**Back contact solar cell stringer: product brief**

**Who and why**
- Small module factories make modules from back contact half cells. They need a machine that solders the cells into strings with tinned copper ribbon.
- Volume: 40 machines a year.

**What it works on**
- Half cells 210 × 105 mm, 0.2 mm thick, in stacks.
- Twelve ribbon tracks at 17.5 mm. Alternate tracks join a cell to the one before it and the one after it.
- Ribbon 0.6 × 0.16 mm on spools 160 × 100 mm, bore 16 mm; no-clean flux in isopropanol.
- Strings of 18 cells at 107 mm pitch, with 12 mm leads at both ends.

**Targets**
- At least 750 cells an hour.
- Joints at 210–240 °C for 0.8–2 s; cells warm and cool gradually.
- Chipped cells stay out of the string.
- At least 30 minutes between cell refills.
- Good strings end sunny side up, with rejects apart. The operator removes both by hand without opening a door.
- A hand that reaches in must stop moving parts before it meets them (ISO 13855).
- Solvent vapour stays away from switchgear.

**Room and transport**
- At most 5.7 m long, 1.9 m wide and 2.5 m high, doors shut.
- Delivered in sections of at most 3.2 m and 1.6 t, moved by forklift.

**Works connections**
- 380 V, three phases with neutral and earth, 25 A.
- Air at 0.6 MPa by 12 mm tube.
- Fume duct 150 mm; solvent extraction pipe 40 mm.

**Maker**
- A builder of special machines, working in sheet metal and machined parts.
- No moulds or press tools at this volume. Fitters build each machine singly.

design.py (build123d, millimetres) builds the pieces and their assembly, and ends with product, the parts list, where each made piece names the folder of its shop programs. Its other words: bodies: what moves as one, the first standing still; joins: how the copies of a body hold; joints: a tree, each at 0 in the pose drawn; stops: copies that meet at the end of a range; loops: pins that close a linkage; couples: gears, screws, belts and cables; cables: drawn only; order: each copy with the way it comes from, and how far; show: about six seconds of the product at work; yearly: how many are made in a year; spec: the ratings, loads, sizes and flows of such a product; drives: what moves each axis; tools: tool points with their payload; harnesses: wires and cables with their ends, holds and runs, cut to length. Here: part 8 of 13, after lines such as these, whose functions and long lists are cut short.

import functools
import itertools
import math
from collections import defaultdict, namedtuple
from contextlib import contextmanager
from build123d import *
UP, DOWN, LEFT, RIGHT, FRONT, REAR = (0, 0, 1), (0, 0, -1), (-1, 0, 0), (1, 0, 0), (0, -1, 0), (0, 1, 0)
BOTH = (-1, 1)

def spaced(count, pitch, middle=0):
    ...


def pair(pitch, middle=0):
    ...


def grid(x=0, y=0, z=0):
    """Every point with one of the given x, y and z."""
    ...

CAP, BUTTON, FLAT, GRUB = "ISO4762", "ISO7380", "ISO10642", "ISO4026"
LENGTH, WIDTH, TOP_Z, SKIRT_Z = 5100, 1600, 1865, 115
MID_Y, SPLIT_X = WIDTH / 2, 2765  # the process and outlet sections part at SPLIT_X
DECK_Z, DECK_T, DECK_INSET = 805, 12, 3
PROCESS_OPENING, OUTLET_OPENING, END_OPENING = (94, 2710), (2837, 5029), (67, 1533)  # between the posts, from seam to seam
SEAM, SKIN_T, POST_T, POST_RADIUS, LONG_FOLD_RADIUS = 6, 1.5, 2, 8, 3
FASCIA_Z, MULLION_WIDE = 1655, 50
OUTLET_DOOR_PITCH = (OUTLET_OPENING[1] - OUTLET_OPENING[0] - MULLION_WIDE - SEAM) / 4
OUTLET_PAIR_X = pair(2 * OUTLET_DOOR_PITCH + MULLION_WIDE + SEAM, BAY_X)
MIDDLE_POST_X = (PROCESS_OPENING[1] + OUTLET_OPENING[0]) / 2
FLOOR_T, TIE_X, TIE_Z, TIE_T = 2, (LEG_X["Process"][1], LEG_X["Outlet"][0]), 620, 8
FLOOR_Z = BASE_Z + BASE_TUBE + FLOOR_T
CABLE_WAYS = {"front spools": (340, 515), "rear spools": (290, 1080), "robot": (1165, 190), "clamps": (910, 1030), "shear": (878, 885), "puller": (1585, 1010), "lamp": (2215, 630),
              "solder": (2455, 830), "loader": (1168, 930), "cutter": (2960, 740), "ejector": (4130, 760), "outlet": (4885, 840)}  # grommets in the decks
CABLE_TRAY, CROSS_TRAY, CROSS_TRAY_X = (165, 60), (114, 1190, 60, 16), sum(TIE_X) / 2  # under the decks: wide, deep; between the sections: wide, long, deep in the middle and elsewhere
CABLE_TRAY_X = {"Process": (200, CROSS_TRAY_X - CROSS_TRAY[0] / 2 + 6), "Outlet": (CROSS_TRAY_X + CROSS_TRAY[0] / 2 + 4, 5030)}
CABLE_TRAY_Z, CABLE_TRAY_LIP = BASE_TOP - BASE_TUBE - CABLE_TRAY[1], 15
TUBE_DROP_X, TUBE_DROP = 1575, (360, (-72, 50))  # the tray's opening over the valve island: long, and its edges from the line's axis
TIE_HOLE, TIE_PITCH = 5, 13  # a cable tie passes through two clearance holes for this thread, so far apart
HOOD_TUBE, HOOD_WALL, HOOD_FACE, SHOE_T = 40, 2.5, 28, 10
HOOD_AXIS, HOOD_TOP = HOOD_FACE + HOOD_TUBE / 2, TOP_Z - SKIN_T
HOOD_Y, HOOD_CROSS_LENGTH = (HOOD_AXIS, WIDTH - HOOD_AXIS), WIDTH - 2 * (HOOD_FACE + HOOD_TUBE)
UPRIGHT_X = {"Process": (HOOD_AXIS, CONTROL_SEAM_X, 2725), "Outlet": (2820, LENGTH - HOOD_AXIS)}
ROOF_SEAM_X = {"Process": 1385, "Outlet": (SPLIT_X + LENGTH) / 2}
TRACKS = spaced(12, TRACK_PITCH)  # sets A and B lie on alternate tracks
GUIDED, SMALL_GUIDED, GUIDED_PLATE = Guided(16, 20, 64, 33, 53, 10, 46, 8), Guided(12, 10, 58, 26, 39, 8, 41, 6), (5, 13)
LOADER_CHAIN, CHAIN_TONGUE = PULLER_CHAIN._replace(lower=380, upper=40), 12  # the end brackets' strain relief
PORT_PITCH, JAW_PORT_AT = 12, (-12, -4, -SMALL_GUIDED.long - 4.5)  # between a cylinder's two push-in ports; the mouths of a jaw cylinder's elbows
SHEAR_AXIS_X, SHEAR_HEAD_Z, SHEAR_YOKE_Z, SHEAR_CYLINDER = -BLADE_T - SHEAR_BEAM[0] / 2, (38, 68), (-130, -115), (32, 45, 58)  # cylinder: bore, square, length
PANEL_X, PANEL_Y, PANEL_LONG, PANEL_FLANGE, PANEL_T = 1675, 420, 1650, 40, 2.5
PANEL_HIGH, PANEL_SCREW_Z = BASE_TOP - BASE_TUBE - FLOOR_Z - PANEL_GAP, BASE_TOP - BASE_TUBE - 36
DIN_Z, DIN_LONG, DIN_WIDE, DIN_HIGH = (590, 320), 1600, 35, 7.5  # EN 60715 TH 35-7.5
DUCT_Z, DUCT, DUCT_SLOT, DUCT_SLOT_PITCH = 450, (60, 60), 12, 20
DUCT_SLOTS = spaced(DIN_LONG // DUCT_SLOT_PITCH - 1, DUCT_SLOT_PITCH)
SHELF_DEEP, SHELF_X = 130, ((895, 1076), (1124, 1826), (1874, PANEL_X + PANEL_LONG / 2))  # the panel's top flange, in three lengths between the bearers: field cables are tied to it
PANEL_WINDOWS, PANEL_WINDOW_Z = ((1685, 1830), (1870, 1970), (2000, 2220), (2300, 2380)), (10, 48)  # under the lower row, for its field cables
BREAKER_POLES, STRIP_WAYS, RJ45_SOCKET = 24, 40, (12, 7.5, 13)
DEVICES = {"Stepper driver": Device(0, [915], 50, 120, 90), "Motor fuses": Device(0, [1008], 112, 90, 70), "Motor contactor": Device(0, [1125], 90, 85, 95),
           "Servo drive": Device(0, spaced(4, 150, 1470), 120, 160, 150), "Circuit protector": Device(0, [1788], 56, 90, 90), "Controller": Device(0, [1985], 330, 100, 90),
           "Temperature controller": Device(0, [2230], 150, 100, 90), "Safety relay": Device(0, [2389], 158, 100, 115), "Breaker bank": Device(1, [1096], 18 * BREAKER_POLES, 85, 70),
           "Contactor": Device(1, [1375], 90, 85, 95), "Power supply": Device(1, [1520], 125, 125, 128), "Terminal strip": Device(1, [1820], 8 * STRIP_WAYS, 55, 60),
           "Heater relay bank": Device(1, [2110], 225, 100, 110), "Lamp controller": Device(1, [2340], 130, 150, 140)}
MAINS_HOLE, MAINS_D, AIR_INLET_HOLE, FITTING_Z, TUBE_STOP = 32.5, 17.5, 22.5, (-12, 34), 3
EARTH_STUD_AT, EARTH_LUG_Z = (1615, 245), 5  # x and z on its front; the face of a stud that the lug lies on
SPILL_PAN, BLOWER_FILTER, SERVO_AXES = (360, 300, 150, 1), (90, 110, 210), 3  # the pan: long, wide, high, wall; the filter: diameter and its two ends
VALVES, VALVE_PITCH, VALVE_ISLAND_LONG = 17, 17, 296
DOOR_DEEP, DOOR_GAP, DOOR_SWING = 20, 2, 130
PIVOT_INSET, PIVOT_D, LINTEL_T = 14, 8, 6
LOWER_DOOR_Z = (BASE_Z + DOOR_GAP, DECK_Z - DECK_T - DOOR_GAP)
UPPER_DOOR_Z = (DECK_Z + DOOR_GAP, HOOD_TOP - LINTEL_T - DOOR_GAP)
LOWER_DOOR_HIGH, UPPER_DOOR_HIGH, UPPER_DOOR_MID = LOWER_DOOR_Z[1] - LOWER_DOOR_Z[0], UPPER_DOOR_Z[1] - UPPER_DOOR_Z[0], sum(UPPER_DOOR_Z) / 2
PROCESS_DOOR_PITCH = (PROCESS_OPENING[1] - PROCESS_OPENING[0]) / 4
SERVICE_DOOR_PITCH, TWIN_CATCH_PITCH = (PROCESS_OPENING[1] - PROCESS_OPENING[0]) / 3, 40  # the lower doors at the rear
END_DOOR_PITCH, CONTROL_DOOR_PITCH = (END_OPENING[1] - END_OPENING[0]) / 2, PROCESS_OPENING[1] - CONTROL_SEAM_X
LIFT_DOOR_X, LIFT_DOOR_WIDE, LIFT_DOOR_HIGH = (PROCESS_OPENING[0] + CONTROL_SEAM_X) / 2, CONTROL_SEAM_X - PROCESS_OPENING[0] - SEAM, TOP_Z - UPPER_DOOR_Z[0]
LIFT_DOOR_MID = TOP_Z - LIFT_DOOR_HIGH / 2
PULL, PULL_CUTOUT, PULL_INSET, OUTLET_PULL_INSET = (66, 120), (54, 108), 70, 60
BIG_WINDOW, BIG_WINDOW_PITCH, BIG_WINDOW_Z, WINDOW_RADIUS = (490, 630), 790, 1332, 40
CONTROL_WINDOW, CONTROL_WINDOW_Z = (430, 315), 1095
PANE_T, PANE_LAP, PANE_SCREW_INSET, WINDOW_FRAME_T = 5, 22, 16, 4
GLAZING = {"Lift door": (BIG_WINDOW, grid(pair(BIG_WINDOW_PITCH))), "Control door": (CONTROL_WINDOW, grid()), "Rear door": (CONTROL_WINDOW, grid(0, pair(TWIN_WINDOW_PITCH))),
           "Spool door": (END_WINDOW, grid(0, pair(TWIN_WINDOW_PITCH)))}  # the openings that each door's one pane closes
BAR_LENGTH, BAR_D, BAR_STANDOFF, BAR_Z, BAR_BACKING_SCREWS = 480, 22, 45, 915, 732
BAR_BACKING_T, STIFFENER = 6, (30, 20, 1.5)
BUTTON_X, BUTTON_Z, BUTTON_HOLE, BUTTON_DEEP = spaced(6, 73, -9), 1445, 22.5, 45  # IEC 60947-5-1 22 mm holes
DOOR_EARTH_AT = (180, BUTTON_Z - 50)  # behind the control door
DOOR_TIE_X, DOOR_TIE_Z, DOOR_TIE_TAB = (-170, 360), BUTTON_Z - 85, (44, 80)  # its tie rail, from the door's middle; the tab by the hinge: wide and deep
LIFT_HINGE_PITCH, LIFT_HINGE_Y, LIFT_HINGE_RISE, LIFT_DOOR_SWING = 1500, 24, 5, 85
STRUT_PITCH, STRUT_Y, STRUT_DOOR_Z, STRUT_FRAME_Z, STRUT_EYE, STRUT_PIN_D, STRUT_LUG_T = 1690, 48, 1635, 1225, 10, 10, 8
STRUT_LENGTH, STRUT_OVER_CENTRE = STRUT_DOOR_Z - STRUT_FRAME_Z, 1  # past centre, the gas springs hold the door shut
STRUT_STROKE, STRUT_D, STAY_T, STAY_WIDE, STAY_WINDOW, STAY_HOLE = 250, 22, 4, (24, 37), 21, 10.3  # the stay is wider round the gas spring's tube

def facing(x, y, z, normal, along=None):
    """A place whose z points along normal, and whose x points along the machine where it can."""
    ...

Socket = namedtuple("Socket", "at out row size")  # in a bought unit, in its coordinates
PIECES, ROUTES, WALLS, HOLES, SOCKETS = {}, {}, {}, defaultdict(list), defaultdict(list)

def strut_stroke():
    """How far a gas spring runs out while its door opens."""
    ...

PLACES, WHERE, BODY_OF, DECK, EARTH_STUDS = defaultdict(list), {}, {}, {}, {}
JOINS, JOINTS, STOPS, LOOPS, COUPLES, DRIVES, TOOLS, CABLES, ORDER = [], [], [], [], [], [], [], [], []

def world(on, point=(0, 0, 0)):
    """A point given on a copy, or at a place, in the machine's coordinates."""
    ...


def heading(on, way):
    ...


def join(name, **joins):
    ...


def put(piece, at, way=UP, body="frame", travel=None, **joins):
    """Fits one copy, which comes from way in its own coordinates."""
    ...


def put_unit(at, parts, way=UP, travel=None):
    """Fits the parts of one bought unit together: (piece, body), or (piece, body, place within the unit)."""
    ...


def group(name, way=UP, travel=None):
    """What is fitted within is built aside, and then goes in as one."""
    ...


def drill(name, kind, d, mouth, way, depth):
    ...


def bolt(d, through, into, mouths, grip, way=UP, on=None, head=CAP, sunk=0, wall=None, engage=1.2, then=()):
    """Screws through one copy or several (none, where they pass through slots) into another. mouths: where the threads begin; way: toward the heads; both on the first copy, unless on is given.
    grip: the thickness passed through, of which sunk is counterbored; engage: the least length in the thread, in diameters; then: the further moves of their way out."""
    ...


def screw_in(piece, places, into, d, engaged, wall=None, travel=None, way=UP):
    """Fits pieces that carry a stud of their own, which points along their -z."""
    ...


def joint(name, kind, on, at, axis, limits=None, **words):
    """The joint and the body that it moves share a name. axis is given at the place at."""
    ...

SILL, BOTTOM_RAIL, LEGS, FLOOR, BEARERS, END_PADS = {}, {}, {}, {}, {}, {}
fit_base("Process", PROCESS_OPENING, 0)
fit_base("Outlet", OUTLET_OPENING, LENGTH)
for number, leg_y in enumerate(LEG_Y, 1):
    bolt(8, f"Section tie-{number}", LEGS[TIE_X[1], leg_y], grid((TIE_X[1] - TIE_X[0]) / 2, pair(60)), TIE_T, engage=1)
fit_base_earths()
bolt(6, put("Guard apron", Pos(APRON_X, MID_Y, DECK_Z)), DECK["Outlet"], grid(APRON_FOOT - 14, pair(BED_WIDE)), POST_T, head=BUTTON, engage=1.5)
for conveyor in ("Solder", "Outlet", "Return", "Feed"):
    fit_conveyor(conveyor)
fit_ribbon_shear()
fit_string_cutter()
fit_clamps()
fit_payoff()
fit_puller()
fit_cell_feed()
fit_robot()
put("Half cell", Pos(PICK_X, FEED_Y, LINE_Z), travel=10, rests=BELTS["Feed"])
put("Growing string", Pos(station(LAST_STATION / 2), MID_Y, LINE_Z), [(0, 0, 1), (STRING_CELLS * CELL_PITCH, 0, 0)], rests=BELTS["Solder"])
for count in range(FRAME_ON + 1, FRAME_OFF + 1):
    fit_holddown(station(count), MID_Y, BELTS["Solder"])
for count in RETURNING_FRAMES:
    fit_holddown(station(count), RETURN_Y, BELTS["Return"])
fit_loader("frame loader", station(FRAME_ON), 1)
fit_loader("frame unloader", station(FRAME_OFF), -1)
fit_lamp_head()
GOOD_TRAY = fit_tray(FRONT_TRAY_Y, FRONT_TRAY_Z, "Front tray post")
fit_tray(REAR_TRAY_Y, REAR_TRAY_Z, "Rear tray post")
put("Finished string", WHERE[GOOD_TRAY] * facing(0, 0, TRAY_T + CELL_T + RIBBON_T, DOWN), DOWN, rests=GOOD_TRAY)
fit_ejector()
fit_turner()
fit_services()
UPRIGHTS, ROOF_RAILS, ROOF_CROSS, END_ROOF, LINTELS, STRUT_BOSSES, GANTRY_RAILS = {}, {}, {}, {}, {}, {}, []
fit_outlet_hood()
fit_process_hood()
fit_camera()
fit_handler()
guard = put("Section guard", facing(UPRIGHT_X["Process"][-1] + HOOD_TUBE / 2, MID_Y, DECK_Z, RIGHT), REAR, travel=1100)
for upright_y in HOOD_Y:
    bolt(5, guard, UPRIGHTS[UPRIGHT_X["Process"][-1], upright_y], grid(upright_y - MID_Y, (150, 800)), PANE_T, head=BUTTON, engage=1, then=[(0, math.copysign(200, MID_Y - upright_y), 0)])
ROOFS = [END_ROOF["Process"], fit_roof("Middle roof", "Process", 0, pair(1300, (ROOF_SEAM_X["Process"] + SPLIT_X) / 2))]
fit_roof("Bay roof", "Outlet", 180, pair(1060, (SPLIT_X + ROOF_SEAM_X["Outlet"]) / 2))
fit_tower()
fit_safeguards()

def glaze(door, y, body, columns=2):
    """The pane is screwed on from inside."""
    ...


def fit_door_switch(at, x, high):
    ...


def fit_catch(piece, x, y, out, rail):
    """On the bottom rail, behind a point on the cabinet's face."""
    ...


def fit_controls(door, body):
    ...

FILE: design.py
def fit_swing_door(name, piece, middle, out, hinge_side, pitch, below, above, rail=None, catch=None, pane_y=0, pull=(PULL_INSET, 0)):
    """A door hangs on the head of its upper pivot screw. hinge_side: -1 left, 1 right, seen from outside; all but the control door turn over for the other hand."""
    hand, high = (-1 if piece == "Control door" else 1), (LOWER_DOOR_HIGH if rail else UPPER_DOOR_HIGH)
    at = facing(*middle, out, (-out[1], out[0], 0)) * Rot(0, 0, 180 * (hinge_side == hand))
    half = hand * (pitch - SEAM) / 2
    pivot = at * Pos(hand * PIVOT_INSET - half, 0, -DOOR_DEEP / 2)
    catch = catch or (fit_catch("Door catch", *world(at, (half - 50, 0, 0))[:2], out, rail) if rail else fit_door_switch(at, half - hand * 80, high))
    with group(name, out):
        door = put(piece, at, body=name)
        if piece == "Control door":
            put("Door earth stud", at * facing(DOOR_EARTH_AT[0], DOOR_EARTH_AT[1] - UPPER_DOOR_MID, -SKIN_T, DOWN), body=name, weld=door)
            put("Door tie rail", Pos(middle[0], SKIN_T, DOOR_TIE_Z), REAR, name, weld=door)
        if piece in GLAZING:
            glaze(door, pane_y, name)
        if piece == "Control door":
            fit_controls(door, name)
    x, y, z = world(pivot)
    cutout = at * Pos(half - hand * pull[0], pull[1], 0)
    for holder, way in ((below, UP), (above, DOWN)):  # the pivots are passed in through the pull's cut-out
        seat = facing(x, y, z - way[2] * (high / 2 + DOOR_GAP), way)
        lifted = Vector(world(seat, (0, 0, 60)))
        stations = [Vector(world(seat.inverse(), point)) for point in (world(seat), lifted, lifted - Vector(out) * 42, world(cutout, (0, 0, -52)), world(cutout, (0, 0, 40)))]
        screw_in("Door pivot", [seat], holder, 5, 5, way=[tuple(b - a) for a, b in zip(stations, stations[1:])])
    put("Flush pull", cutout * Rot(0, 0, 90 - 90 * hand), body=name, snap=door)
    joint(name, "hinge", "frame", pivot, (0, -hand, 0), (0, DOOR_SWING), holds_by="hand")
    STOPS.append({"joint": name, "at": 0, "between": [door, catch]})


def fit_lift_door(side, face_y, out, rail):
    """Hinged at the roof and carried by two gas springs."""
    name, at = f"{side} lift door", facing(LIFT_DOOR_X, face_y, LIFT_DOOR_MID, out, (-out[1], 0, 0))
    strut_y, bar = face_y - out[1] * STRUT_Y, at * Pos(0, BAR_Z - LIFT_DOOR_MID, 0)
    hinges = [at * facing(x, LIFT_DOOR_HIGH / 2 + LIFT_HINGE_RISE, -LIFT_HINGE_Y, REAR) for x in pair(LIFT_HINGE_PITCH)]
    switch, lugs, leaves, pins = fit_door_switch(at, 0, LIFT_DOOR_HIGH), {}, [], []
    with group(name, out, 100):
        door = put("Lift door", at, body=name)
        for hand in BOTH:
            x = LIFT_DOOR_X + hand * (STRUT_PITCH + STRUT_EYE + 0.4) / 2
            stiffener = put("Door stiffener", Pos(x, face_y - out[1] * (SKIN_T + STIFFENER[1] / 2), UPPER_DOOR_Z[0] + 10), (0, -out[1], 0), name, weld=door)
            lugs[hand] = put("Strut lug", facing(x, strut_y, STRUT_DOOR_Z, (-hand, 0, 0), out), LEFT, name, weld=stiffener)
        for hinge in hinges:
            fixed, moving = put_unit(hinge, [("Hinge roof leaf", "frame"), ("Hinge door leaf", name)])
            join(moving, weld=door)
            leaves.append(fixed)
        glaze(door, BIG_WINDOW_Z - LIFT_DOOR_MID, name, 3)
        backing = put("Handle backing", bar * facing(0, 0, -SKIN_T, DOWN), body=name)
        bolt(8, door, backing, grid(pair(BAR_BACKING_SCREWS), 0, -SKIN_T), SKIN_T, on=bar, head=BUTTON, engage=1)
        handle = put("Bar handle", bar, body=name)
        bolt(8, [backing, door], handle, grid(pair(BAR_LENGTH)), SKIN_T + BAR_BACKING_T, DOWN, on=bar, engage=1)
    for leaf in leaves:
        roof = ROOFS[world(leaf)[0] > ROOF_SEAM_X["Process"]]
        bolt(6, [leaf, roof], rail, grid(pair(70), HOOD_AXIS - LIFT_HINGE_Y, -LIFT_HINGE_RISE - SKIN_T), 3 + SKIN_T, head=BUTTON)
    for hand, word in zip(BOTH, ("left", "right")):
        foot, swing, stroke = Pos(LIFT_DOOR_X + hand * STRUT_PITCH / 2, strut_y, STRUT_FRAME_Z), f"{side} {word} strut", f"{side} {word} strut stroke"
        way = [(-30 * hand, 0, 0), (0, -200 * out[1], 0)]
        strut = put_unit(foot, [("Strut rod", swing), ("Strut tube", stroke)], way)
        if hand < 0:
            stay = put("Door stay", foot * Pos(STRUT_EYE / 2 + 0.1, 0, 0), [way[0], (0, -150 * out[1], 80)], f"{side} stay")
            joint(BODY_OF[stay], "hinge", name, WHERE[stay] * Pos(STAY_T / 2, 0, STRUT_LENGTH), RIGHT)
            LOOPS.append({"between": [BODY_OF[stay], "frame"], "type": "slot", "at": world(stay, (STAY_T / 2, 0, 0)), "axis": RIGHT, "along": UP})
        for holder in (STRUT_BOSSES[side, hand], lugs[hand]):
            pins += screw_in("Stay pin" if hand < 0 else "Strut pin", [WHERE[holder]], holder, 8, 8, way=[(0, 0, 26), heading(WHERE[holder].inverse(), Vector(out) * -250)])
        joint(swing, "hinge", "frame", foot, RIGHT)
        joint(stroke, "slide", swing, foot, UP, (-STRUT_OVER_CENTRE, math.ceil(10 * strut_stroke()) / 10))
        LOOPS.append({"between": [stroke, name], "at": world(foot, (0, 0, STRUT_LENGTH)), "axis": RIGHT})
    joint(name, "hinge", "frame", hinges[1], LEFT, (0, LIFT_DOOR_SWING), holds_by=strut)
    STOPS.extend([{"joint": name, "at": 0, "between": [door, switch]}, {"joint": name, "at": LIFT_DOOR_SWING, "between": [stay, pins[0]]}])

def fit_doors():
    low, control_x = sum(LOWER_DOOR_Z) / 2, PROCESS_OPENING[1] - CONTROL_DOOR_PITCH / 2
    rows = [("Process", "front", "Process door", spaced(4, PROCESS_DOOR_PITCH, sum(PROCESS_OPENING) / 2), PROCESS_DOOR_PITCH, PULL_INSET, (-1, -1, 1, 1)),
            ("Outlet", "front", "Outlet door", [x for middle in OUTLET_PAIR_X for x in pair(OUTLET_DOOR_PITCH, middle)], OUTLET_DOOR_PITCH, OUTLET_PULL_INSET, (-1, 1, -1, 1)),
            ("Process", "rear", "Service door", spaced(3, SERVICE_DOOR_PITCH, sum(PROCESS_OPENING) / 2), SERVICE_DOOR_PITCH, PULL_INSET, (-1, 1, 1))]
    faces = {"front": (0, FRONT), "rear": (WIDTH, REAR)}
    for (side, face), rail in zip(faces.items(), ROOF_RAILS["Process"]):
        fit_lift_door(side, *face, rail)
    for section, side, piece, xs, pitch, inset, hands in rows:
        (face_y, out), rail, catches = faces[side], BOTTOM_RAIL[section, side], {}
        for k, x in enumerate(xs):
            if hands[k:k + 2] == BOTH:
                catches[k] = catches[k + 1] = fit_catch("Twin catch", x + pitch / 2, face_y, out, rail)
            fit_swing_door(f"{side} {section.lower()} door {k + 1}", piece, (x, face_y, low), out, -hands[k] * out[1], pitch, SILL[section, side], DECK[section], rail, catches.get(k), pull=(inset, 0))
    rail = BOTTOM_RAIL["Process", "end"]
    catch = fit_catch("Twin catch", 0, MID_Y, LEFT, rail)
    for side, hand, y in zip(faces, BOTH, pair(END_DOOR_PITCH, MID_Y)):
        fit_swing_door(f"{side} end door", "End door", (0, y, low), LEFT, -hand, END_DOOR_PITCH, SILL["Process", "end"], DECK["Process"], rail, catch)
        fit_swing_door(f"{side} spool door", "Spool door", (0, y, UPPER_DOOR_MID), LEFT, -hand, END_DOOR_PITCH, DECK["Process"], LINTELS["end"])
    fit_swing_door("rear door", "Rear door", (control_x, WIDTH, UPPER_DOOR_MID), REAR, -1, CONTROL_DOOR_PITCH, DECK["Process"], LINTELS["rear"])
    fit_swing_door("control door", "Control door", (control_x, 0, UPPER_DOOR_MID), FRONT, 1, CONTROL_DOOR_PITCH, DECK["Process"], LINTELS["front"],
                   pane_y=CONTROL_WINDOW_Z - UPPER_DOOR_MID, pull=(PULL_INSET, BUTTON_Z - UPPER_DOOR_MID))


fit_doors()


# ---- Harness making
# A line is a cable, a tube or a size of single wire. bend: its least inner radius at rest, in diameters; form: "wire", "cable", or "springy" for what can't be dressed to a shape.
Line = namedtuple("Line", "kind d bend form")
Core = namedtuple("Core", "net colour amps pin", defaults=(0.01, None))  # pin: in a plug with a standard order
Stop = namedtuple("Stop", "name at way body lift words")  # an end or a hold. at: where the free length starts; lift: from the face that a tied bundle lies on
To = namedtuple("To", "x y z", defaults=(None, None, None))  # a corner of a run. None: as the corner before; NEXT: as the stop that follows
By = namedtuple("By", "x y z", defaults=(0, 0, 0))  # the same, so far from the corner before
Out = namedtuple("Out", "far")  # the same, straight out of the end before
Into = namedtuple("Into", "far")  # the same, straight in front of the end that follows
NEXT = ...
WIRE = {size: Line(f"{size} mm2", d, 2, "wire") for size, d in ((0.5, 1.7), (0.75, 2.2), (1.5, 3), (2.5, 3.7), (4, 4.2), (6, 4.8), (10, 6.1))}
MAINS_WIRE = {size: line._replace(kind=f"{line.kind} 600 V") for size, line in WIRE.items()}
HOT_WIRE = {size: Line(f"{size} mm2 PTFE", d, 2, "wire") for size, d in ((0.75, 1.6), (1.5, 2.1), (2.5, 2.7))}
TUBE = {d: Line(f"PU hose {d}x{inside}", d, 3, "springy") for d, inside in ((4, 2.5), (6, 4), (8, 5.5), (12, 8))}
COLOURS = ("white", "brown", "green", "yellow", "grey", "pink", "blue", "red", "black", "violet", "grey-pink", "red-blue", "white-green", "brown-green", "white-yellow", "yellow-brown",
           "white-grey", "grey-brown", "white-pink", "pink-brown", "white-blue", "brown-blue", "white-red", "brown-red", "white-black")  # DIN 47100
ENDS = {"M8": (30, (8, 7)), "M12": (40, (12, 9)), "M17": (52, (15, 10)), "M23": (64, (23, 12)), "RJ45": (22, RJ45_SOCKET), "D-sub": (34, (40, 9, 6)), "C13": (44, (24, 16, 17)),
        "pluggable": (10, None), "ferrule": (5, None), "screw": (2, None), "ring": (11, None), "flag": (4, None)}  # how far each stands out, and its socket
DUCTS = {"Wiring duct-1": (pair(DIN_LONG, PANEL_X), (PANEL_Y - DUCT[1], PANEL_Y), pair(DUCT[0], DUCT_Z)),
         **{f"{section} cable tray-1": (x, pair(CABLE_TRAY[0], MID_Y), (CABLE_TRAY_Z, CABLE_TRAY_Z + CABLE_TRAY[1])) for section, x in CABLE_TRAY_X.items()}}
TIE_SPACING, FREE_BEND = 200, 60  # a loose bundle is tied together if it is longer; the radius that springy lines are led round
LOOMS = []


def ahead(point, way, far):
    return tuple(round(p + far * w, 2) + 0.0 for p, w in zip(point, way))


def bundle_size(lines):
    sizes = sorted(line.d for line in lines)
    return sum(sizes) if len(sizes) < 3 else max(sum(sizes[-2:]), 1.2 * math.hypot(*sizes))


def rounded(corners, radius):
    """The length of straight runs joined by arcs, and points on these arcs. Two bends share a run that is too short for both."""
    legs = [Vector(b) - Vector(a) for a, b in zip(corners, corners[1:])]
    turns = [math.radians(min(a.get_angle(b), 150)) for a, b in zip(legs, legs[1:])]
    reach = [0, *(math.tan(turn / 2) for turn in turns), 0]
    room = [leg.length / max(a + b, 1e-6) for leg, a, b in zip(legs, reach, reach[1:])]
    long, points = sum(leg.length for leg in legs), [corners[0]]
    for k, turn in enumerate(turns):
        r, before, after = min(radius, *room[k:k + 2]), legs[k].normalized(), legs[k + 1].normalized()
        long -= r * (2 * reach[k + 1] - turn)
        for step in (-before * reach[k + 1], (after - before) * math.tan(turn / 4) / (2 * math.cos(turn / 2)), after * reach[k + 1]):
            point = tuple(round(v, 1) + 0.0 for v in Vector(corners[k + 1]) + step * r)
            if min(math.dist(point, points[-1]), math.dist(point, corners[-1])) > 12:
                points.append(point)
    return long, points[1:]


def marker(name, by):
    """Each plug bears the name of its socket; pluggable terminals are coded as well."""
    kind = by.split()[0]
    return {"keyed": f"{'coding pins and ' * (kind == 'pluggable')}label '{name}'"} if kind == "pluggable" or ENDS.get(kind, (0, None))[1] else {}


def early(step, *stops):
    """Plugged or tied straight after this step, while a hand still reaches them. The rest of the line waits in a coil."""
    for stop in stops:
        stop.words["after"] = step
    return list(stops)


class Loom:
    """One harness. Each line is laid along its whole way; lines that pass the same two stops share that run, whose length is worked out from its corners."""

    def __init__(self, name, after="Curtain receiver-3"):
        self.name, self.after, self.ends, self.holds, self.runs, self.pins, self.sockets, self.wires, self.cables = name, after, {}, {}, {}, defaultdict(list), {}, [], []
        LOOMS.append(self)

    def end(self, name, on, by, at, out, row=None, port=False, **words):
        """A plug, terminal, lead or fitting, in the coordinates of the copy that it is on. port: the piece's own function draws its socket."""
        row = row or (REAR if out[0] else RIGHT)
        words = {"on": on, "by": by, "at": world(on, at), "out": heading(on, out), "row": heading(on, row), **marker(name, by), **words}
        start, way = ahead(words["at"], words["out"], ENDS.get(by.split()[0], [0])[0] / (1 + ("exit" in words))), words.get("exit", words["out"])
        if "exit" in words:
            start = ahead(start, way, math.dist(start, words["at"]) / 2)
        if not port:
            self.sockets[name] = Socket(ahead(at, out, 0), out, row, None)
        return self.ends.setdefault(name, Stop(name, start, way, BODY_OF[on], None, words))

    def loose_end(self, name, by, at, out, body="frame", **words):
        """A plug that hangs in line, a tee, the end of a jacket, or a line that leaves the machine."""
        words = {"by": by, "at": at, "along" if by in ("splice", "strip") else "out": out, "body": body, **marker(name, by), **words}
        return self.ends.setdefault(name, Stop(name, ahead(at, out, ENDS.get(by.split()[0], [0])[0]), out, body, None, words))

    def hold(self, at, along, body="frame", lift=None, **words):
        """Without words, a breakout."""
        at = ahead(at, along, 0)
        return self.holds.setdefault(at, Stop(f"{'t' if words else 'y'}{len(self.holds) + 1}", at, along, body, lift, words))

    def tie(self, on, at, lift, along, thick=0):
        """A cable tie at a point of a face that looks along lift: through two holes in a wall so thick, or else round the piece."""
        if thick and ahead(at, along, 0) not in self.holds:
            for aside in pair(TIE_PITCH):
                tie_hole(on, ahead(at, tuple(Vector(lift).cross(Vector(along))), aside), lift, thick)
        return self.hold(at, along, BODY_OF[on], lift, tie=on)

    def tie_on(self, on, at, lift, along, thick=0):
        """The same, in the copy's coordinates."""
        return self.tie(on, world(on, at), heading(on, lift), heading(on, along), thick)

    def lay(self, line, cores, *way):
        """cores: for tubes, their number. way: an end, then corners, holds and words for the run that they stand in, then the other end."""
        start, stop, between = way[0], way[0], []
        count = cores if isinstance(cores, int) else len(cores) if line.form == "wire" else 1
        for item in way[1:]:
            if isinstance(item, Stop):
                self.runs.setdefault(frozenset((stop.name, item.name)), (stop, between, item, []))[3].extend(count * [line])
                stop, between = item, []
            else:
                between.append(item)
        cable = {"kind": line.kind, "d": line.d, "from": start.name, "to": stop.name}
        if isinstance(cores, int):
            self.cables += count * [cable]
            for end in (start, stop):
                self.pins[end.name] += count * [line]
            return
        pins = [[self.pin(end, core, line) for end in (start, stop)] for core in cores]
        if line.form == "wire":
            self.wires += [[core.net, f"{start.name}.{a}", f"{stop.name}.{b}", f"{line.kind} {core.colour}", core.amps] for core, (a, b) in zip(cores, pins)]
        else:
            self.cables.append({**cable, "cores": [[core.net, a, b, core.colour, core.amps] for core, (a, b) in zip(cores, pins)]})

    def pin(self, end, core, line):
        self.pins[end.name].append(line)
        if end.words.get("by") == "strip":
            return core.colour
        return str(core.pin if core.pin and end.words.get("by", "").startswith("M") else len(self.pins[end.name]))

    def centre(self, stop):
        """A tied bundle lies on its face."""
        if not stop.lift:
            return stop.at
        return ahead(stop.at, stop.lift, max(bundle_size(run[3]) / 2 + any(isinstance(item, dict) and "cover" in item for item in run[1]) for key, run in self.runs.items() if stop.name in key) + 0.5)

    def run(self, start, between, stop, lines):
        corners, last, words = [self.centre(start)], self.centre(stop), {}
        for item in between:
            if isinstance(item, dict):
                words.update(item)
                continue
            point = (tuple(a if v is None else b if v is NEXT else v for v, a, b in zip(item, corners[-1], last)) if isinstance(item, To) else ahead(corners[-1], item, 1) if isinstance(item, By)
                     else ahead(corners[0], start.way, item.far) if isinstance(item, Out) else ahead(last, stop.way, item.far) if isinstance(item, Into) else item)
            if min(math.dist(point, corners[-1]), math.dist(point, last)) > 2:
                corners.append(tuple(round(v, 1) for v in point))
        corners.append(last)
        steps = [([p + (q - p) * (k + 0.5) / 10 for p, q in zip(a, b)], math.dist(a, b) / 10) for a, b in zip(corners, corners[1:]) for k in range(10)]
        for duct, room in DUCTS.items():
            if sum(long for point, long in steps if all(low < v < high for v, (low, high) in zip(point, room))) > 0.6 * sum(long for _, long in steps):
                words["in"] = duct
        if "in" not in words and start.body == stop.body and all(line.form != "springy" for line in lines):
            words["dressed"] = True
        if not words and len(lines) > 3 and sum(long for _, long in steps) > TIE_SPACING:
            words["cover"] = "ties"
        if "in" in words or "dressed" in words:
            long, points = rounded(corners, 1.15 * max(line.d * line.bend for line in lines) + bundle_size(lines) / 2)[0] + 1, corners[1:-1]
            long = 5 * math.ceil(long / 5) if long > TIE_SPACING else long
        else:
            long, points = rounded(corners, FREE_BEND)
        return {"via": [start.name, math.ceil(words.pop("long", long + 0.5)), *points, stop.name], **words}

    def finished(self):
        """Cuts its sockets into the bought units, and gives its entry in product."""
        for name, socket in self.sockets.items():
            words, lines = self.ends[name].words, self.pins[name]
            by, pitch, own = words["by"].split(), words.get("pitch", 5), SOCKETS[words["on"].rpartition("-")[0]]
            size = ((lines[0].d, TUBE_STOP) if by[0] == "fitting" else (len(lines) * pitch, 3, 5) if by[0] == "ferrule" else (round(len(lines) * float(by[1]) + 1), 8, 6) if by[0] == "pluggable"
                    else ENDS.get(by[0], (0, None))[1])
            wanted = [socket._replace(at=ahead(socket.at, socket.row, aside), size=size) for aside in spaced(len(lines) if by[0] == "fitting" else 1, pitch) if size]
            own += [new for new in wanted if new not in own]
        return {"name": self.name, **({"after": self.after} if self.after else {}), "ends": {name: end.words for name, end in self.ends.items()},
                "holds": {hold.name: {**hold.words, "at": self.centre(hold), "along": hold.way} for hold in self.holds.values()},
                "runs": [self.run(*run) for run in self.runs.values()], "wires": self.wires, "cables": self.cables}


def tie_hole(on, mouth, out, thick):
    """Copies of one piece share a hole, from whichever side they are tied."""
    middle = world(WHERE[on].inverse(), ahead(mouth, out, -thick / 2))
    if not any(math.dist(ahead(hole.at, hole.way, hole.depth / 2), middle) < 0.1 for hole in HOLES[on.rpartition("-")[0]]):
        drill(on, "clear", TIE_HOLE, mouth, -Vector(out), thick)


# ---- Circuits
# Supply: 380 V 50 Hz, three phases, neutral and earth, 25 A: cord 5 x 6 > floor gland > isolator in the rear post > main breaker C25 with residual current trip.
# Earth: cord > the isolator's earth block, which bonds the process hood, base and deck > terminal strip, which bonds the panel, the outlet base, deck and hood, the heated bed,
#   the flux tank, the control door and 0 V. The lamp cable bonds the lamp head. Each stud carries one lug, on a spot that is masked from the coat. All terminals are finger-safe, IP20.
# First busbar: power supply (C10, 4.5 A, 1.5 mm2), robot controller (C10, 5 A, 1.5 mm2) and lamp fan (C2, 0.1 A, 0.75 mm2).
# Second busbar, behind the two contactors: four servo drives (C13, 2.5 mm2) > picker, four belts and puller (400 W, 2.8 A each), two frame handlers, lamp lift, turner and string
#   handler (100 W, 0.9 A each); blower (400 V, 1.6 A motor breaker, 1.1 A); nine heater relays (B10, 1.5 mm2) > ten cartridge heaters (1.7 A each, 0.75 mm2 PTFE);
#   lamp controller (B13, 2.5 mm2) > six lamps (230 V 1 kW each, in star, 8.7 A a phase, 1.5 mm2 silicone and PTFE).
# 24 V 40 A, controls: power supply > circuit protector > controller (6 A), vision computer with camera and light (4 A), safety relay with light curtains (2 A), temperature
#   controller (1 A), base fan (1 A), and the servo drives' logic with the brakes of lamp lift and turner (4 A). The outputs of controller and vision computer limit themselves to 2 A,
#   and feed screen, buttons, tower light, sensors, dancer board, four frame magnets, valve island, string ejector, camera and light.
# 24 V, motors: power supply > motor contactor > motor fuses > twelve pay-off motors (3.15 A each), stepper driver > two stack lifts (6.3 A), and flux pump (1 A).
#   The dancer board starts a pay-off motor through the controller and the third level of its fuse terminal. Unfused 24 V wires are 10 mm2, and stay in the duct.
# Inputs: thermocouples and pyrometer > temperature controller; reed switches (one lead for the two on a cylinder), cassette, frame and string sensors, vacuum gauge, vacuum, level
#   and pressure switches, and the lamp fan's stall signal > controller. A stack lift steps up until the picker's vacuum switch finds the top cell.
# Safety: two stop buttons, six door switches and ten thermal cut-outs > safety relay > both contactors, the motor contactor, the safe stop of all four drives and the robot, and
#   the air set's dump valve. With a door open, spools, stack lifts and pump have no supply; the contactors' mirror contacts must close before a reset.
#   Three light curtains > the relay's second zone > safe stop 1 of the third and fourth drive: return, solder and outlet belt ramp down together, turner and handler stop,
#   the turner's brake closes, and torque goes off. The same zone drops the island's safety exhaust valve, which vents string cutter, string lift and its rod locks, so that these close.
# Air: 0.6 MPa, 300 L/min: floor coupling > air set > valve island > thirteen cylinders, two rod locks, two air knives and the ejectors; the clamps' two valves are fed through
#   their regulator. Suction: solder bed and feed bed > filter > blower.
# Flux: tank > pump > tray > weir > drain > tank. The tray's level switch stops the pump; a leak runs by the drip pan into the spill pan, which is extracted through the floor.
# Fumes: lamp hood > fan > chimney > spigot in the roof.
# The sections part at plugs in the trays beside their joint; there the outlet's earth wires and tubes are taken off at one end. Ties on the lamp head are stainless steel.
MAINS, POWER_CORD, BLOWER_CABLE = Line("5x6 rubber cable H07RN-F 750 V", MAINS_D, 3, "springy"), Line("3x1.5 cable 500 V", 7.5, 3, "springy"), Line("4x1.5 cable 500 V", 8, 3, "springy")
SERVO_CABLE = Line("4x0.75 screened servo cable 600 V with screened encoder and brake pairs", 8, 5, "springy")
ROBOT_POWER, ROBOT_SIGNAL = Line("15x0.5 screened cable 600 V", 11, 5, "springy"), Line("10x0.25 screened twisted pair cable", 8, 5, "springy")
LAMP_CABLE, FAN_CABLE = Line("5x1.5 silicone robot cable 500 V", 10, 3, "springy"), Line("2x0.75 silicone robot cable 500 V", 6, 3, "springy")
HOT_PAIR, PYROMETER_LEAD = Line("2x0.25 screened silicone robot cable", 4.2, 5, "springy"), Line("4x0.14 screened PTFE robot cable", 4, 5, "springy")
HEATER_LEAD, THERMOCOUPLE = Line("3x0.75 PTFE cable 600 V in glass braid", 4.2, 5, "cable"), Line("2x0.22 screened PTFE thermocouple cable, type K", 2.5, 5, "cable")
MOVING_LEAD, MAGNET_LEAD, NETWORK = Line("4x0.14 robot cable", 3.7, 3, "springy"), Line("2x0.25 robot cable", 3.5, 3, "springy"), Line("Cat6 screened patch cable", 5.5, 5, "cable")
SLEEVE = {"cover": "white sleeve"}  # glass fibre, over the single mains wires on the lamp head
DRIVE_AXES = (("picker", "feed belt", "ribbon puller"), ("frame loader", "frame unloader", "lamp lift"),
              ("return belt", "solder belt", "outlet belt"), ("string turner", "string handler"))  # the last two drives are also in the light curtains' zone
STATIONS = ("picker lift", "picker cups", "air knives", "robot cups", "clamp a", "clamp b", "ribbon shear", "shear retreat", "gripper lift", "jaw b", "jaw a", "frame loader", "frame unloader",
            "ejector", "string cutter", "string lift", "rod locks")  # of the valve island; the last three lie behind the safety exhaust valve
PHASES, PE, NEUTRAL = (("L1", "brown"), ("L2", "black"), ("L3", "grey")), Core("PE", "green-yellow", 0), Core("N", "blue")
LANE_Y, CROSS_LANE_X = spaced(11, TIE_PITCH, MID_Y), spaced(7, TIE_PITCH, CROSS_TRAY_X)  # signals lie at the front of the long trays, tubes in the middle, motor cables at the rear
MOTOR_LANE, TRAY_TIES_X, CROSS_TIES = len(LANE_Y) - 1, (500, 760, 1060, 1350, 1800, 2230, 2600, 2870, 3400, 3700, 3980, 4250, 4480, 4700), (480, 220)  # the latter from the line's axis
TRAY_FLOOR_Z, CROSSING_Z, PARTING_X, PARTING_Y = CABLE_TRAY_Z + SKIN_T, 740, 3180, sum(CROSS_TIES) / 2  # looms cross the tray's lips between the bearers; where the sections' plugs lie
SHEAR_PORTS, SHEAR_SOCKET = ((8, SHEAR_CYLINDER[1] / 2 + 6, -29), REAR, UP), ((-10, SHEAR_CYLINDER[1] / 2 + 6, -24), REAR)
SHELF_TIE_Y, FLOOR_TIE_Y, BACK_TIE_Z = PANEL_Y + SHELF_DEEP - 15, PANEL_Y + 170, DUCT_Z + 46
CEILING_TIES_X, GUARD_TIES_Z, CROSS_FLOOR_Z = spaced(3, -230, 3180), spaced(3, -235, 1250), CABLE_TRAY_Z - CROSS_TRAY[2] + POST_T
GUARD_TIES_Y = [HOOD_Y[1] - HOOD_TUBE - k * TIE_PITCH for k in (3, 1, 0)]  # the handler's loom, the rear stop button's cable, the handler's servo cable
SHELF_CELLS = {piece: itertools.count(math.ceil((max(size.x[0] - size.wide / 2, *(start for start, _ in SHELF_X if start < size.x[0])) + 8 - PANEL_X) / TIE_PITCH)) for piece, size in DEVICES.items()}
DUCT_LANES, DUCT_WAYS = itertools.cycle(spaced(7, 6, DUCT_Z)), defaultdict(itertools.count)


def control_cable(cores, size=0.25, screened=False):
    d = round((2.4 + 1.1 * math.sqrt(cores)) * (size / 0.25) ** 0.3 + 0.5 * screened, 1)
    return Line(f"{cores}x{size} {'screened ' * screened}cable", d, 3 + 2 * screened, "springy" if d > 6 else "cable")


def numbered(*nets):
    """The cores of a control cable, from nets or (net, amps)."""
    return [Core(net, colour) if isinstance(net, str) else Core(net[0], colour, net[1]) for net, colour in zip(nets, COLOURS)]


def sensor(signal, second=None, supply="+24V IO", amps=0.03):
    """The pins and colours of IEC 60947-5-2."""
    return [core for core in (Core(supply, "brown", amps, 1), Core(second, "white", pin=2), Core("0V", "blue", amps, 3), Core(signal, "black", pin=4)) if core.net]


def reeds(name):
    return sensor(f"{name} out", f"{name} in")


def two_channels(name):
    return numbered(*(f"{name} {terminal}" for terminal in (11, 12, 21, 22)))


def low_volts(net, amps, colours=("blue", "blue-white")):
    return [Core(net, colours[0], amps, 1), Core("0V", colours[1], amps, 3)]


def load(net, amps):
    return low_volts(net, amps, ("brown", "blue"))


def three_phases(name, amps):
    return [Core(f"{phase} {name}", colour, amps) for phase, colour in PHASES]


# ---- Ways that the looms share
def deck_tie(loom, x, y, along, side=UP):
    return loom.tie(DECK["Outlet" if x > SPLIT_X else "Process"], (x, y, DECK_Z - DECK_T * (side == DOWN)), side, along, DECK_T)


def floor_tie(loom, x, y, along=REAR):
    return loom.tie(FLOOR["Process"], (x, y, FLOOR_Z), UP, along, FLOOR_T)


def edge_tie(loom, on, at, lift, along, thick):
    """Round the edge of a plate, and through one hole behind it."""
    across = tuple(abs(v) for v in Vector(lift).cross(Vector(along)))
    tie_hole(on, ahead(ahead(at, lift, -8), across, thick / 2), across, thick)
    return loom.tie(on, at, lift, along)


def grommet(way, dx=0, dy=0, z=DECK_Z + 40):
    return CABLE_WAYS[way][0] + dx, CABLE_WAYS[way][1] + dy, z


def through_deck(way, dx=0, dy=0, rise=40, low=CROSSING_Z):
    return [grommet(way, dx, dy, DECK_Z + rise), To(z=low)]


def tray_tie(loom, lane, x, side=UP):
    return loom.tie(f"{'Outlet' if x > SPLIT_X else 'Process'} cable tray-1", (x, LANE_Y[lane], CABLE_TRAY_Z + SKIN_T * (side == UP)), side, RIGHT, SKIN_T)


def wall_tie(loom, x, side):
    return loom.tie("Process cable tray-1", (x, MID_Y + side[1] * CABLE_TRAY[0] / 2, CABLE_TRAY_Z + 25), side, UP, SKIN_T)


def along_tray(loom, lane, start, end, enter=True, leave=True, ramp=70, layer=0):
    """Down into a lane at start, along it from tie to tie, and up out of it at end."""
    way, y = math.copysign(1, end - start), LANE_Y[lane]
    clear, low = min(max(y, LANE_Y[1] + 4), LANE_Y[-2]), TRAY_FLOOR_Z + 8 + layer
    rows = [x for x in TRAY_TIES_X[::int(way)] if way * (x - start) > (ramp + 35) * enter and way * (end - x) > (ramp + 25) * leave]
    return [*[To(start, clear, CROSSING_Z), To(start + way * ramp, y, NEXT if rows else low)] * enter, *(tray_tie(loom, lane, x) for x in rows),
            *[To(end - way * ramp, y, low), To(end, clear, CROSSING_Z - 5)] * leave]


def cross_ties(loom, lane, side, rows=CROSS_TIES):
    return [loom.tie("Cross tray-1", (CROSS_LANE_X[lane], MID_Y + side * y, CROSS_FLOOR_Z), UP, REAR, POST_T) for y in rows]


def round_corner(lane, side, over=0):
    """From the cross tray up into a lane of the long one, so far over the looms that it crosses."""
    return [By(y=-30 * side), To(y=LANE_Y[lane], z=TRAY_FLOOR_Z + 18 + over)]


def guard_tie(loom, y, z, side=RIGHT):
    return loom.tie("Section guard-1", (UPRIGHT_X["Process"][-1] + HOOD_TUBE / 2 + PANE_T * (side == RIGHT), y, z), side, UP, PANE_T)


def down_post(x, side, top=DECK_Z + 50):
    """Down inside a middle post past the decks' edge, and in over the section tie to the cross tray."""
    return [To(x, MID_Y + side * (MID_Y - 16), top), To(y=MID_Y + side * (MID_Y - 12), z=DECK_Z - DECK_T - 42), To(y=MID_Y + side * (MID_Y - 130)), To(NEXT, MID_Y + side * (CROSS_TIES[0] + 60), NEXT)]


def from_ceiling(loom, lane):
    """Along the top of the outlet hood's rear ceiling rail, behind the upright, and down the section guard's rear edge into the switch post. lane: -1 inner, 1 outer."""
    top, x = FASCIA_Z + HOOD_TUBE, MIDDLE_POST_X - 24 * lane
    ties = [loom.tie("Ceiling rail-2", (x, HOOD_Y[1] + lane * TIE_PITCH / 2, top), UP, RIGHT, HOOD_WALL) for x in CEILING_TIES_X]
    down = [guard_tie(loom, GUARD_TIES_Y[1 + lane], z) for z in GUARD_TIES_Z]
    return [*ties, By(-30), To(OUTLET_OPENING[0] + 30, WIDTH - 18, top + 20 + 7 * lane), To(x + 12 * lane), By(z=-90), To(y=NEXT, z=GUARD_TIES_Z[0] + 85), To(NEXT, z=GUARD_TIES_Z[0] + 25), *down,
            By(z=-25), To(x + 12 * lane, z=DECK_Z + 135), To(y=HOOD_Y[1] + HOOD_TUBE / 2 + 10, z=DECK_Z + 60), *down_post(x, 1, DECK_Z + 5)]


def through_chain(loom, piece, size, number=1):
    """From the tie at an energy chain's towed end to that at its fixed one."""
    towed, fixed = (loom.tie_on(f"{name}-{number}", (-long - CHAIN_TONGUE / 2 + 1, 0, z + 4), UP, RIGHT) for name, long, z in ((f"{piece} loop", size.upper, 2 * size.radius), (piece, size.lower, 0)))
    early(f"{piece}-{number}", towed, fixed)
    return [towed, {"chain": True, "long": size.upper + size.lower + CHAIN_TONGUE - 2 + math.pi * size.radius}, fixed]


def plug_pair(outer, inner, name, by, at, out):
    """Where a cable of the outlet section meets its extension. out: toward the first."""
    return [loom.loose_end(name, by, at, way, mates=f"{other.name}.{name}") for loom, other, way in ((outer, inner, out), (inner, outer, ahead((0, 0, 0), out, -1)))]


def terminal(loom, name, piece, x, side, by="ferrule", deep=36, row=UP, pitch=5, number=1):
    """On a rail device's upper (side -1: lower) face, so far from the panel. Its pins lie one behind the other, or with row RIGHT side by side. Ferrules go on once the line is laid."""
    size = DEVICES[piece]
    return loom.end(name, f"{piece}-{number}", by, (x - size.x[number - 1], side * size.high / 2, deep), (0, side, 0), row, **({"pitch": pitch, "fitted_in_place": True} if by == "ferrule" else {}))


def shelf_tie(loom, x):
    return loom.tie("Mounting panel-1", (x, SHELF_TIE_Y, FLOOR_Z + PANEL_HIGH), UP, REAR, PANEL_T)


def onto_shelf(loom, x):
    return [To(x, MID_Y - CABLE_TRAY[0] / 2 - 40), To(y=SHELF_TIE_Y + 60, z=NEXT), shelf_tie(loom, x)]


class Inlet:
    """The next free terminals on top of a device of the upper row, and the tie on the panel's flange from which a loom fans out to them."""

    def __init__(self, loom, piece, cables=1, cells=1, aside=0):
        places = [PANEL_X + TIE_PITCH * next(SHELF_CELLS[piece]) for _ in range(cells)]
        self.loom, self.piece, self.x, self.columns = loom, piece, places[cells // 2] + aside * TIE_PITCH, iter(spaced(cables, TIE_PITCH * cells / cables, sum(places) / cells))

    def to(self, name, by="ferrule", pitch=5):
        end = terminal(self.loom, f"{name} at panel", self.piece, next(self.columns), 1, by, 55 if by == "RJ45" else 38, pitch=pitch)
        return [shelf_tie(self.loom, self.x), By(y=-30), To(NEXT, PANEL_Y + 15, FLOOR_Z + PANEL_HIGH + 14), To(y=NEXT), end]

    def by_tray(self, lane, start, name, enter=True, **words):
        return [*along_tray(self.loom, lane, start, self.x, enter), *onto_shelf(self.loom, self.x)[:-1], *self.to(name, **words)]


def way_x(piece, way, count=1):
    """The middle of so many of the breaker bank's poles or the terminal strip's ways. Both are counted from the panel's middle."""
    size, ways = DEVICES[piece], BREAKER_POLES if piece == "Breaker bank" else STRIP_WAYS
    return size.x[0] + (way + (count - ways) / 2) * size.wide / ways * BOTH[piece != "Breaker bank"]


def numbered_way(loom, piece, way, count=1, side=1, deep=None):
    pitch = abs(way_x(piece, 1) - way_x(piece, 0))
    return terminal(loom, f"{'Q' if piece == 'Breaker bank' else 'X'}{way + 1}{'' if side > 0 else ' below'}", piece, way_x(piece, way, count), side, deep=deep or 24 + 6 * (way % 3), row=RIGHT, pitch=pitch)


def on_pitch(x):
    """Neighbouring ties share a hole."""
    return TIE_PITCH * round(x / TIE_PITCH)


def under_panel(loom, end, x=None):
    """From a tie on the floor through a window in the panel, and up into the lower row."""
    return [floor_tie(loom, on_pitch(x or end.at[0]), FLOOR_TIE_Y), By(y=-35), To(NEXT, PANEL_Y + PANEL_FLANGE + 5, FLOOR_Z + PANEL_WINDOW_Z[0] + 14), To(y=NEXT), end]


def down_to_floor(loom, end, x=None):
    """Over the tray's front wall, and down behind the panel."""
    return [To(NEXT, NEXT), wall_tie(loom, on_pitch(x or end.at[0]), FRONT), To(z=NEXT), *under_panel(loom, end, x)]


def earth_by_tray(loom, lane, start, way, enter=True):
    end = numbered_way(loom, "Terminal strip", way, side=-1)
    return [*along_tray(loom, lane, start, end.at[0], enter, ramp=20), *down_to_floor(loom, end)]


def earth_lug(loom, name, stud=None):
    return loom.end(f"{name.lower()} earth", stud or EARTH_STUDS[name], "ring M6", (0, 0, EARTH_LUG_Z), RIGHT, UP)


def to_valve(loom, lane, start, name, enter=True, port=None):
    """Along the tray to its opening, and down to a station of the valve island."""
    end = loom.end(f"{name} valve", "Valve island-1", "fitting", port or (-spaced(VALVES, VALVE_PITCH)[STATIONS.index(name)], 10, 62), UP, REAR, pitch=PORT_PITCH)
    edge = TUBE_DROP_X + math.copysign(TUBE_DROP[0] / 2 - 60, start - TUBE_DROP_X)
    return [*along_tray(loom, lane, start, edge, enter, False), To(edge), To(NEXT, LANE_Y[lane] - 60, NEXT), end]


def ports(loom, name, cylinder, at, out, row=None):
    return loom.end(f"{name} ports", cylinder, "fitting", at, out, row, pitch=PORT_PITCH)


def reed_lead(loom, name, cylinder, at, out):
    """The switches are set in the cylinder's groove once their lead is threaded."""
    return loom.end(f"{name} reeds", cylinder, "lead", at, out, fitted_in_place=True)


def guided_ends(loom, name, number):
    """The two ports and the reed switches' lead, on a guided cylinder's rear end."""
    cylinder = f"Guided cylinder-{number}"
    return ports(loom, name, cylinder, (0, -GUIDED.thick / 2, -GUIDED.long), DOWN), reed_lead(loom, name, cylinder, (0, 4 - GUIDED.thick, -GUIDED.long), DOWN)


def serve_cylinder(loom, name, ends, way, lane, start, inlet, enter=True):
    """Both tubes and the reed switches' lead take the same way to the tray."""
    loom.lay(TUBE[4], 2, ends[0], *way, *to_valve(loom, lane, start, name, enter))
    loom.lay(MOVING_LEAD, reeds(name), ends[1], *way, *inlet.by_tray(lane, start, name, enter))


# ---- The panel, wired on the bench
def link(loom, line, cores, *ends):
    """Between two rail devices, through the duct. An end is a terminal, or a device or (device, number) whose next free terminals it takes."""
    stops = []
    for end in ends:
        if not isinstance(end, Stop):
            piece, number = (end, 1) if isinstance(end, str) else end
            size, count = DEVICES[piece], next(DUCT_WAYS[piece, number])
            slots = [PANEL_X + x for x in DUCT_SLOTS if abs(PANEL_X + x - size.x[number - 1]) < size.wide / 2 - 5]
            deep = 37 if len(cores) > 2 else (20, 38, 29, 47)[(count // len(slots) + count % len(slots)) % (4 if size.deep > 70 else 3)]
            end = terminal(loom, f"{piece.lower()} {number} way {count + 1}", piece, slots[count % len(slots)], 1 if size.row else -1, deep=deep, row=UP if len(cores) > 2 else RIGHT,
                           pitch=4 if len(cores) > 8 else 9 if line.form == "wire" and line.d > 4 else 5, number=number)
        stops.append(end)
    lane, ways = next(DUCT_LANES), []
    if line.form != "wire":  # a cable's wider bends need the far side
        lane = DUCT_Z + (lane - DUCT_Z) / 4 - sum(math.copysign(7, stop.at[2] - DUCT_Z) for stop in stops)
    for x, y, z in (stop.at for stop in stops):
        slot, side = PANEL_X + min(DUCT_SLOTS, key=lambda at: abs(PANEL_X + at - x)), math.copysign(1, z - DUCT_Z)
        ways.append([(x, y, z - 14 * side), (slot, y, DUCT_Z + side * (DUCT[0] / 2 + 10))] * (slot != x) + [(slot, y, lane)])
    loom.lay(line, cores, stops[0], *ways[0], *ways[1][::-1], stops[1])

def wire_panel_mains():
    loom = Loom("Panel mains", "Valve island-1")
    pole, way = (functools.partial(numbered_way, loom, piece) for piece in ("Breaker bank", "Terminal strip"))
    link(loom, MAINS_WIRE[6], [NEUTRAL._replace(amps=10)], pole(1), way(1))
    link(loom, MAINS_WIRE[6], three_phases("main", 20), pole(2, 3), "Contactor")
    link(loom, MAINS_WIRE[6], three_phases("switched", 20), "Contactor", pole(8, 3))
    link(loom, MAINS_WIRE[1.5], [Core("L2 robot", "black", 5)], pole(6), way(4))
    link(loom, MAINS_WIRE[1.5], [Core("L1 lamp fan", "brown", 0.1)], pole(7), way(35))
    link(loom, MAINS_WIRE[1.5], three_phases("blower", 1.1), pole(15, 3), way(13, 3))
    drives = [(("Servo drive", k + 1), 2.5, [Core(f"{PHASES[phase][0]} drive {k + 1}", PHASES[phase][1], amps)], 11 + k, 5 + 2 * k) for k, (phase, amps) in enumerate(((0, 8.4), (1, 2.7), (2, 8.4), (1, 1.8)))]
    for device, size, cores, first_pole, first_way in (("Power supply", 1.5, [Core("L2 supply", "black", 4.5)], 5, 2), *drives, ("Heater relay bank", 1.5, three_phases("heaters", 7), 18, 21),
                                                       ("Lamp controller", 2.5, three_phases("lamp feed", 8.7), 21, 23)):
        link(loom, MAINS_WIRE[size], cores, pole(first_pole, len(cores)), device)
        link(loom, MAINS_WIRE[size], [NEUTRAL._replace(amps=cores[0].amps), PE], way(first_way, 2), device)
    link(loom, WIRE[6], [PE._replace(net="0V>PE")], "Power supply", way(25))
    loom.lay(WIRE[6], [PE], numbered_way(loom, "Terminal strip", 3, side=-1), To(z=NEXT), Into(24), earth_lug(loom, "panel"))


def wire_panel_controls():
    loom, drives = Loom("Panel controls", "Valve island-1"), [("Servo drive", number) for number in range(len(DRIVE_AXES), 0, -1)]
    for core in low_volts("+24V", 18):
        link(loom, WIRE[10], [core], "Power supply", "Circuit protector")
    for core, *ends in ((Core("+24V", "blue", 22), "Power supply", "Motor contactor"), (Core("+24V motors", "blue", 22), "Motor contactor", "Motor fuses"),
                        (Core("0V", "blue-white", 22), "Power supply", "Motor fuses")):
        link(loom, WIRE[10], [core], *ends)
    for device, amps in (("Controller", 5), ("Safety relay", 1.6), ("Temperature controller", 0.4)):
        link(loom, WIRE[0.75], low_volts(f"+24V {device.lower()}", amps), "Circuit protector", device)
    for start, end in zip(["Circuit protector", *drives], drives):
        link(loom, WIRE[0.75], low_volts("+24V drives", 3), start, end)
    link(loom, WIRE[0.75], low_volts("+24V base fan", 0.3), "Circuit protector", numbered_way(loom, "Terminal strip", 38, 2))
    link(loom, WIRE[0.75], low_volts("+24V steppers", 3), "Motor fuses", "Stepper driver")
    for device in ("Contactor", "Motor contactor"):
        nets = [*(f"{device.lower()} {word}" for word in ("coil 1", "coil 2", "mirror 21", "mirror 22")), "0V"]
        link(loom, WIRE[0.5], [Core(net, "blue-white" if net == "0V" else "blue", 0.2) for net in nets], "Safety relay", device)
    for drive_at in drives:
        link(loom, control_cable(4, screened=True), numbered(*(f"drive {drive_at[1]} {word}" for word in ("STO 1", "STO 2", "SS1")), "0V"), "Safety relay", drive_at)
    for screened, nets, *ends in ((False, [f"spool {k + 1} run" for k in range(len(TRACKS))], "Controller", "Motor fuses"),
                                  (True, [*(f"stack lift {k} {word}" for k in (1, 2) for word in ("step", "direction")), "stack lifts enable", "0V"], "Controller", "Stepper driver"),
                                  (False, ["zone 1 safe", "zone 2 safe", "safety reset", "safety fault"], "Safety relay", "Controller"),
                                  (True, ["RS-485 A", "RS-485 B", "0V"], "Controller", "Temperature controller"),
                                  (False, [*(f"plate {k + 1} on" for k in range(len(PLACES["Thermal cutout"]))), "0V"], "Temperature controller", "Heater relay bank"),
                                  (True, ["lamp power set", "0V"], "Temperature controller", "Lamp controller")):
        link(loom, control_cable(len(nets), screened=screened), numbered(*nets), *ends)
    sockets = [("Controller-1", -2.5, -12), *((f"Servo drive-{number}", side, -36) for _, number in drives for side in (1, -1))][:-1]
    plugs = []
    for on, module, y in sockets:  # the drives' bus runs from front to front
        size = DEVICES[on.rpartition("-")[0]]
        plugs.append(loom.end(f"bus {len(plugs) + 1}", on, "RJ45", (module * size.wide / (SERVO_AXES if plugs else 6), y, size.deep), UP, port=True))
    for start, end in zip(plugs[::2], plugs[1::2]):
        loom.lay(NETWORK, 1, start, To(y=end.at[1] - 40), Into(40), end)
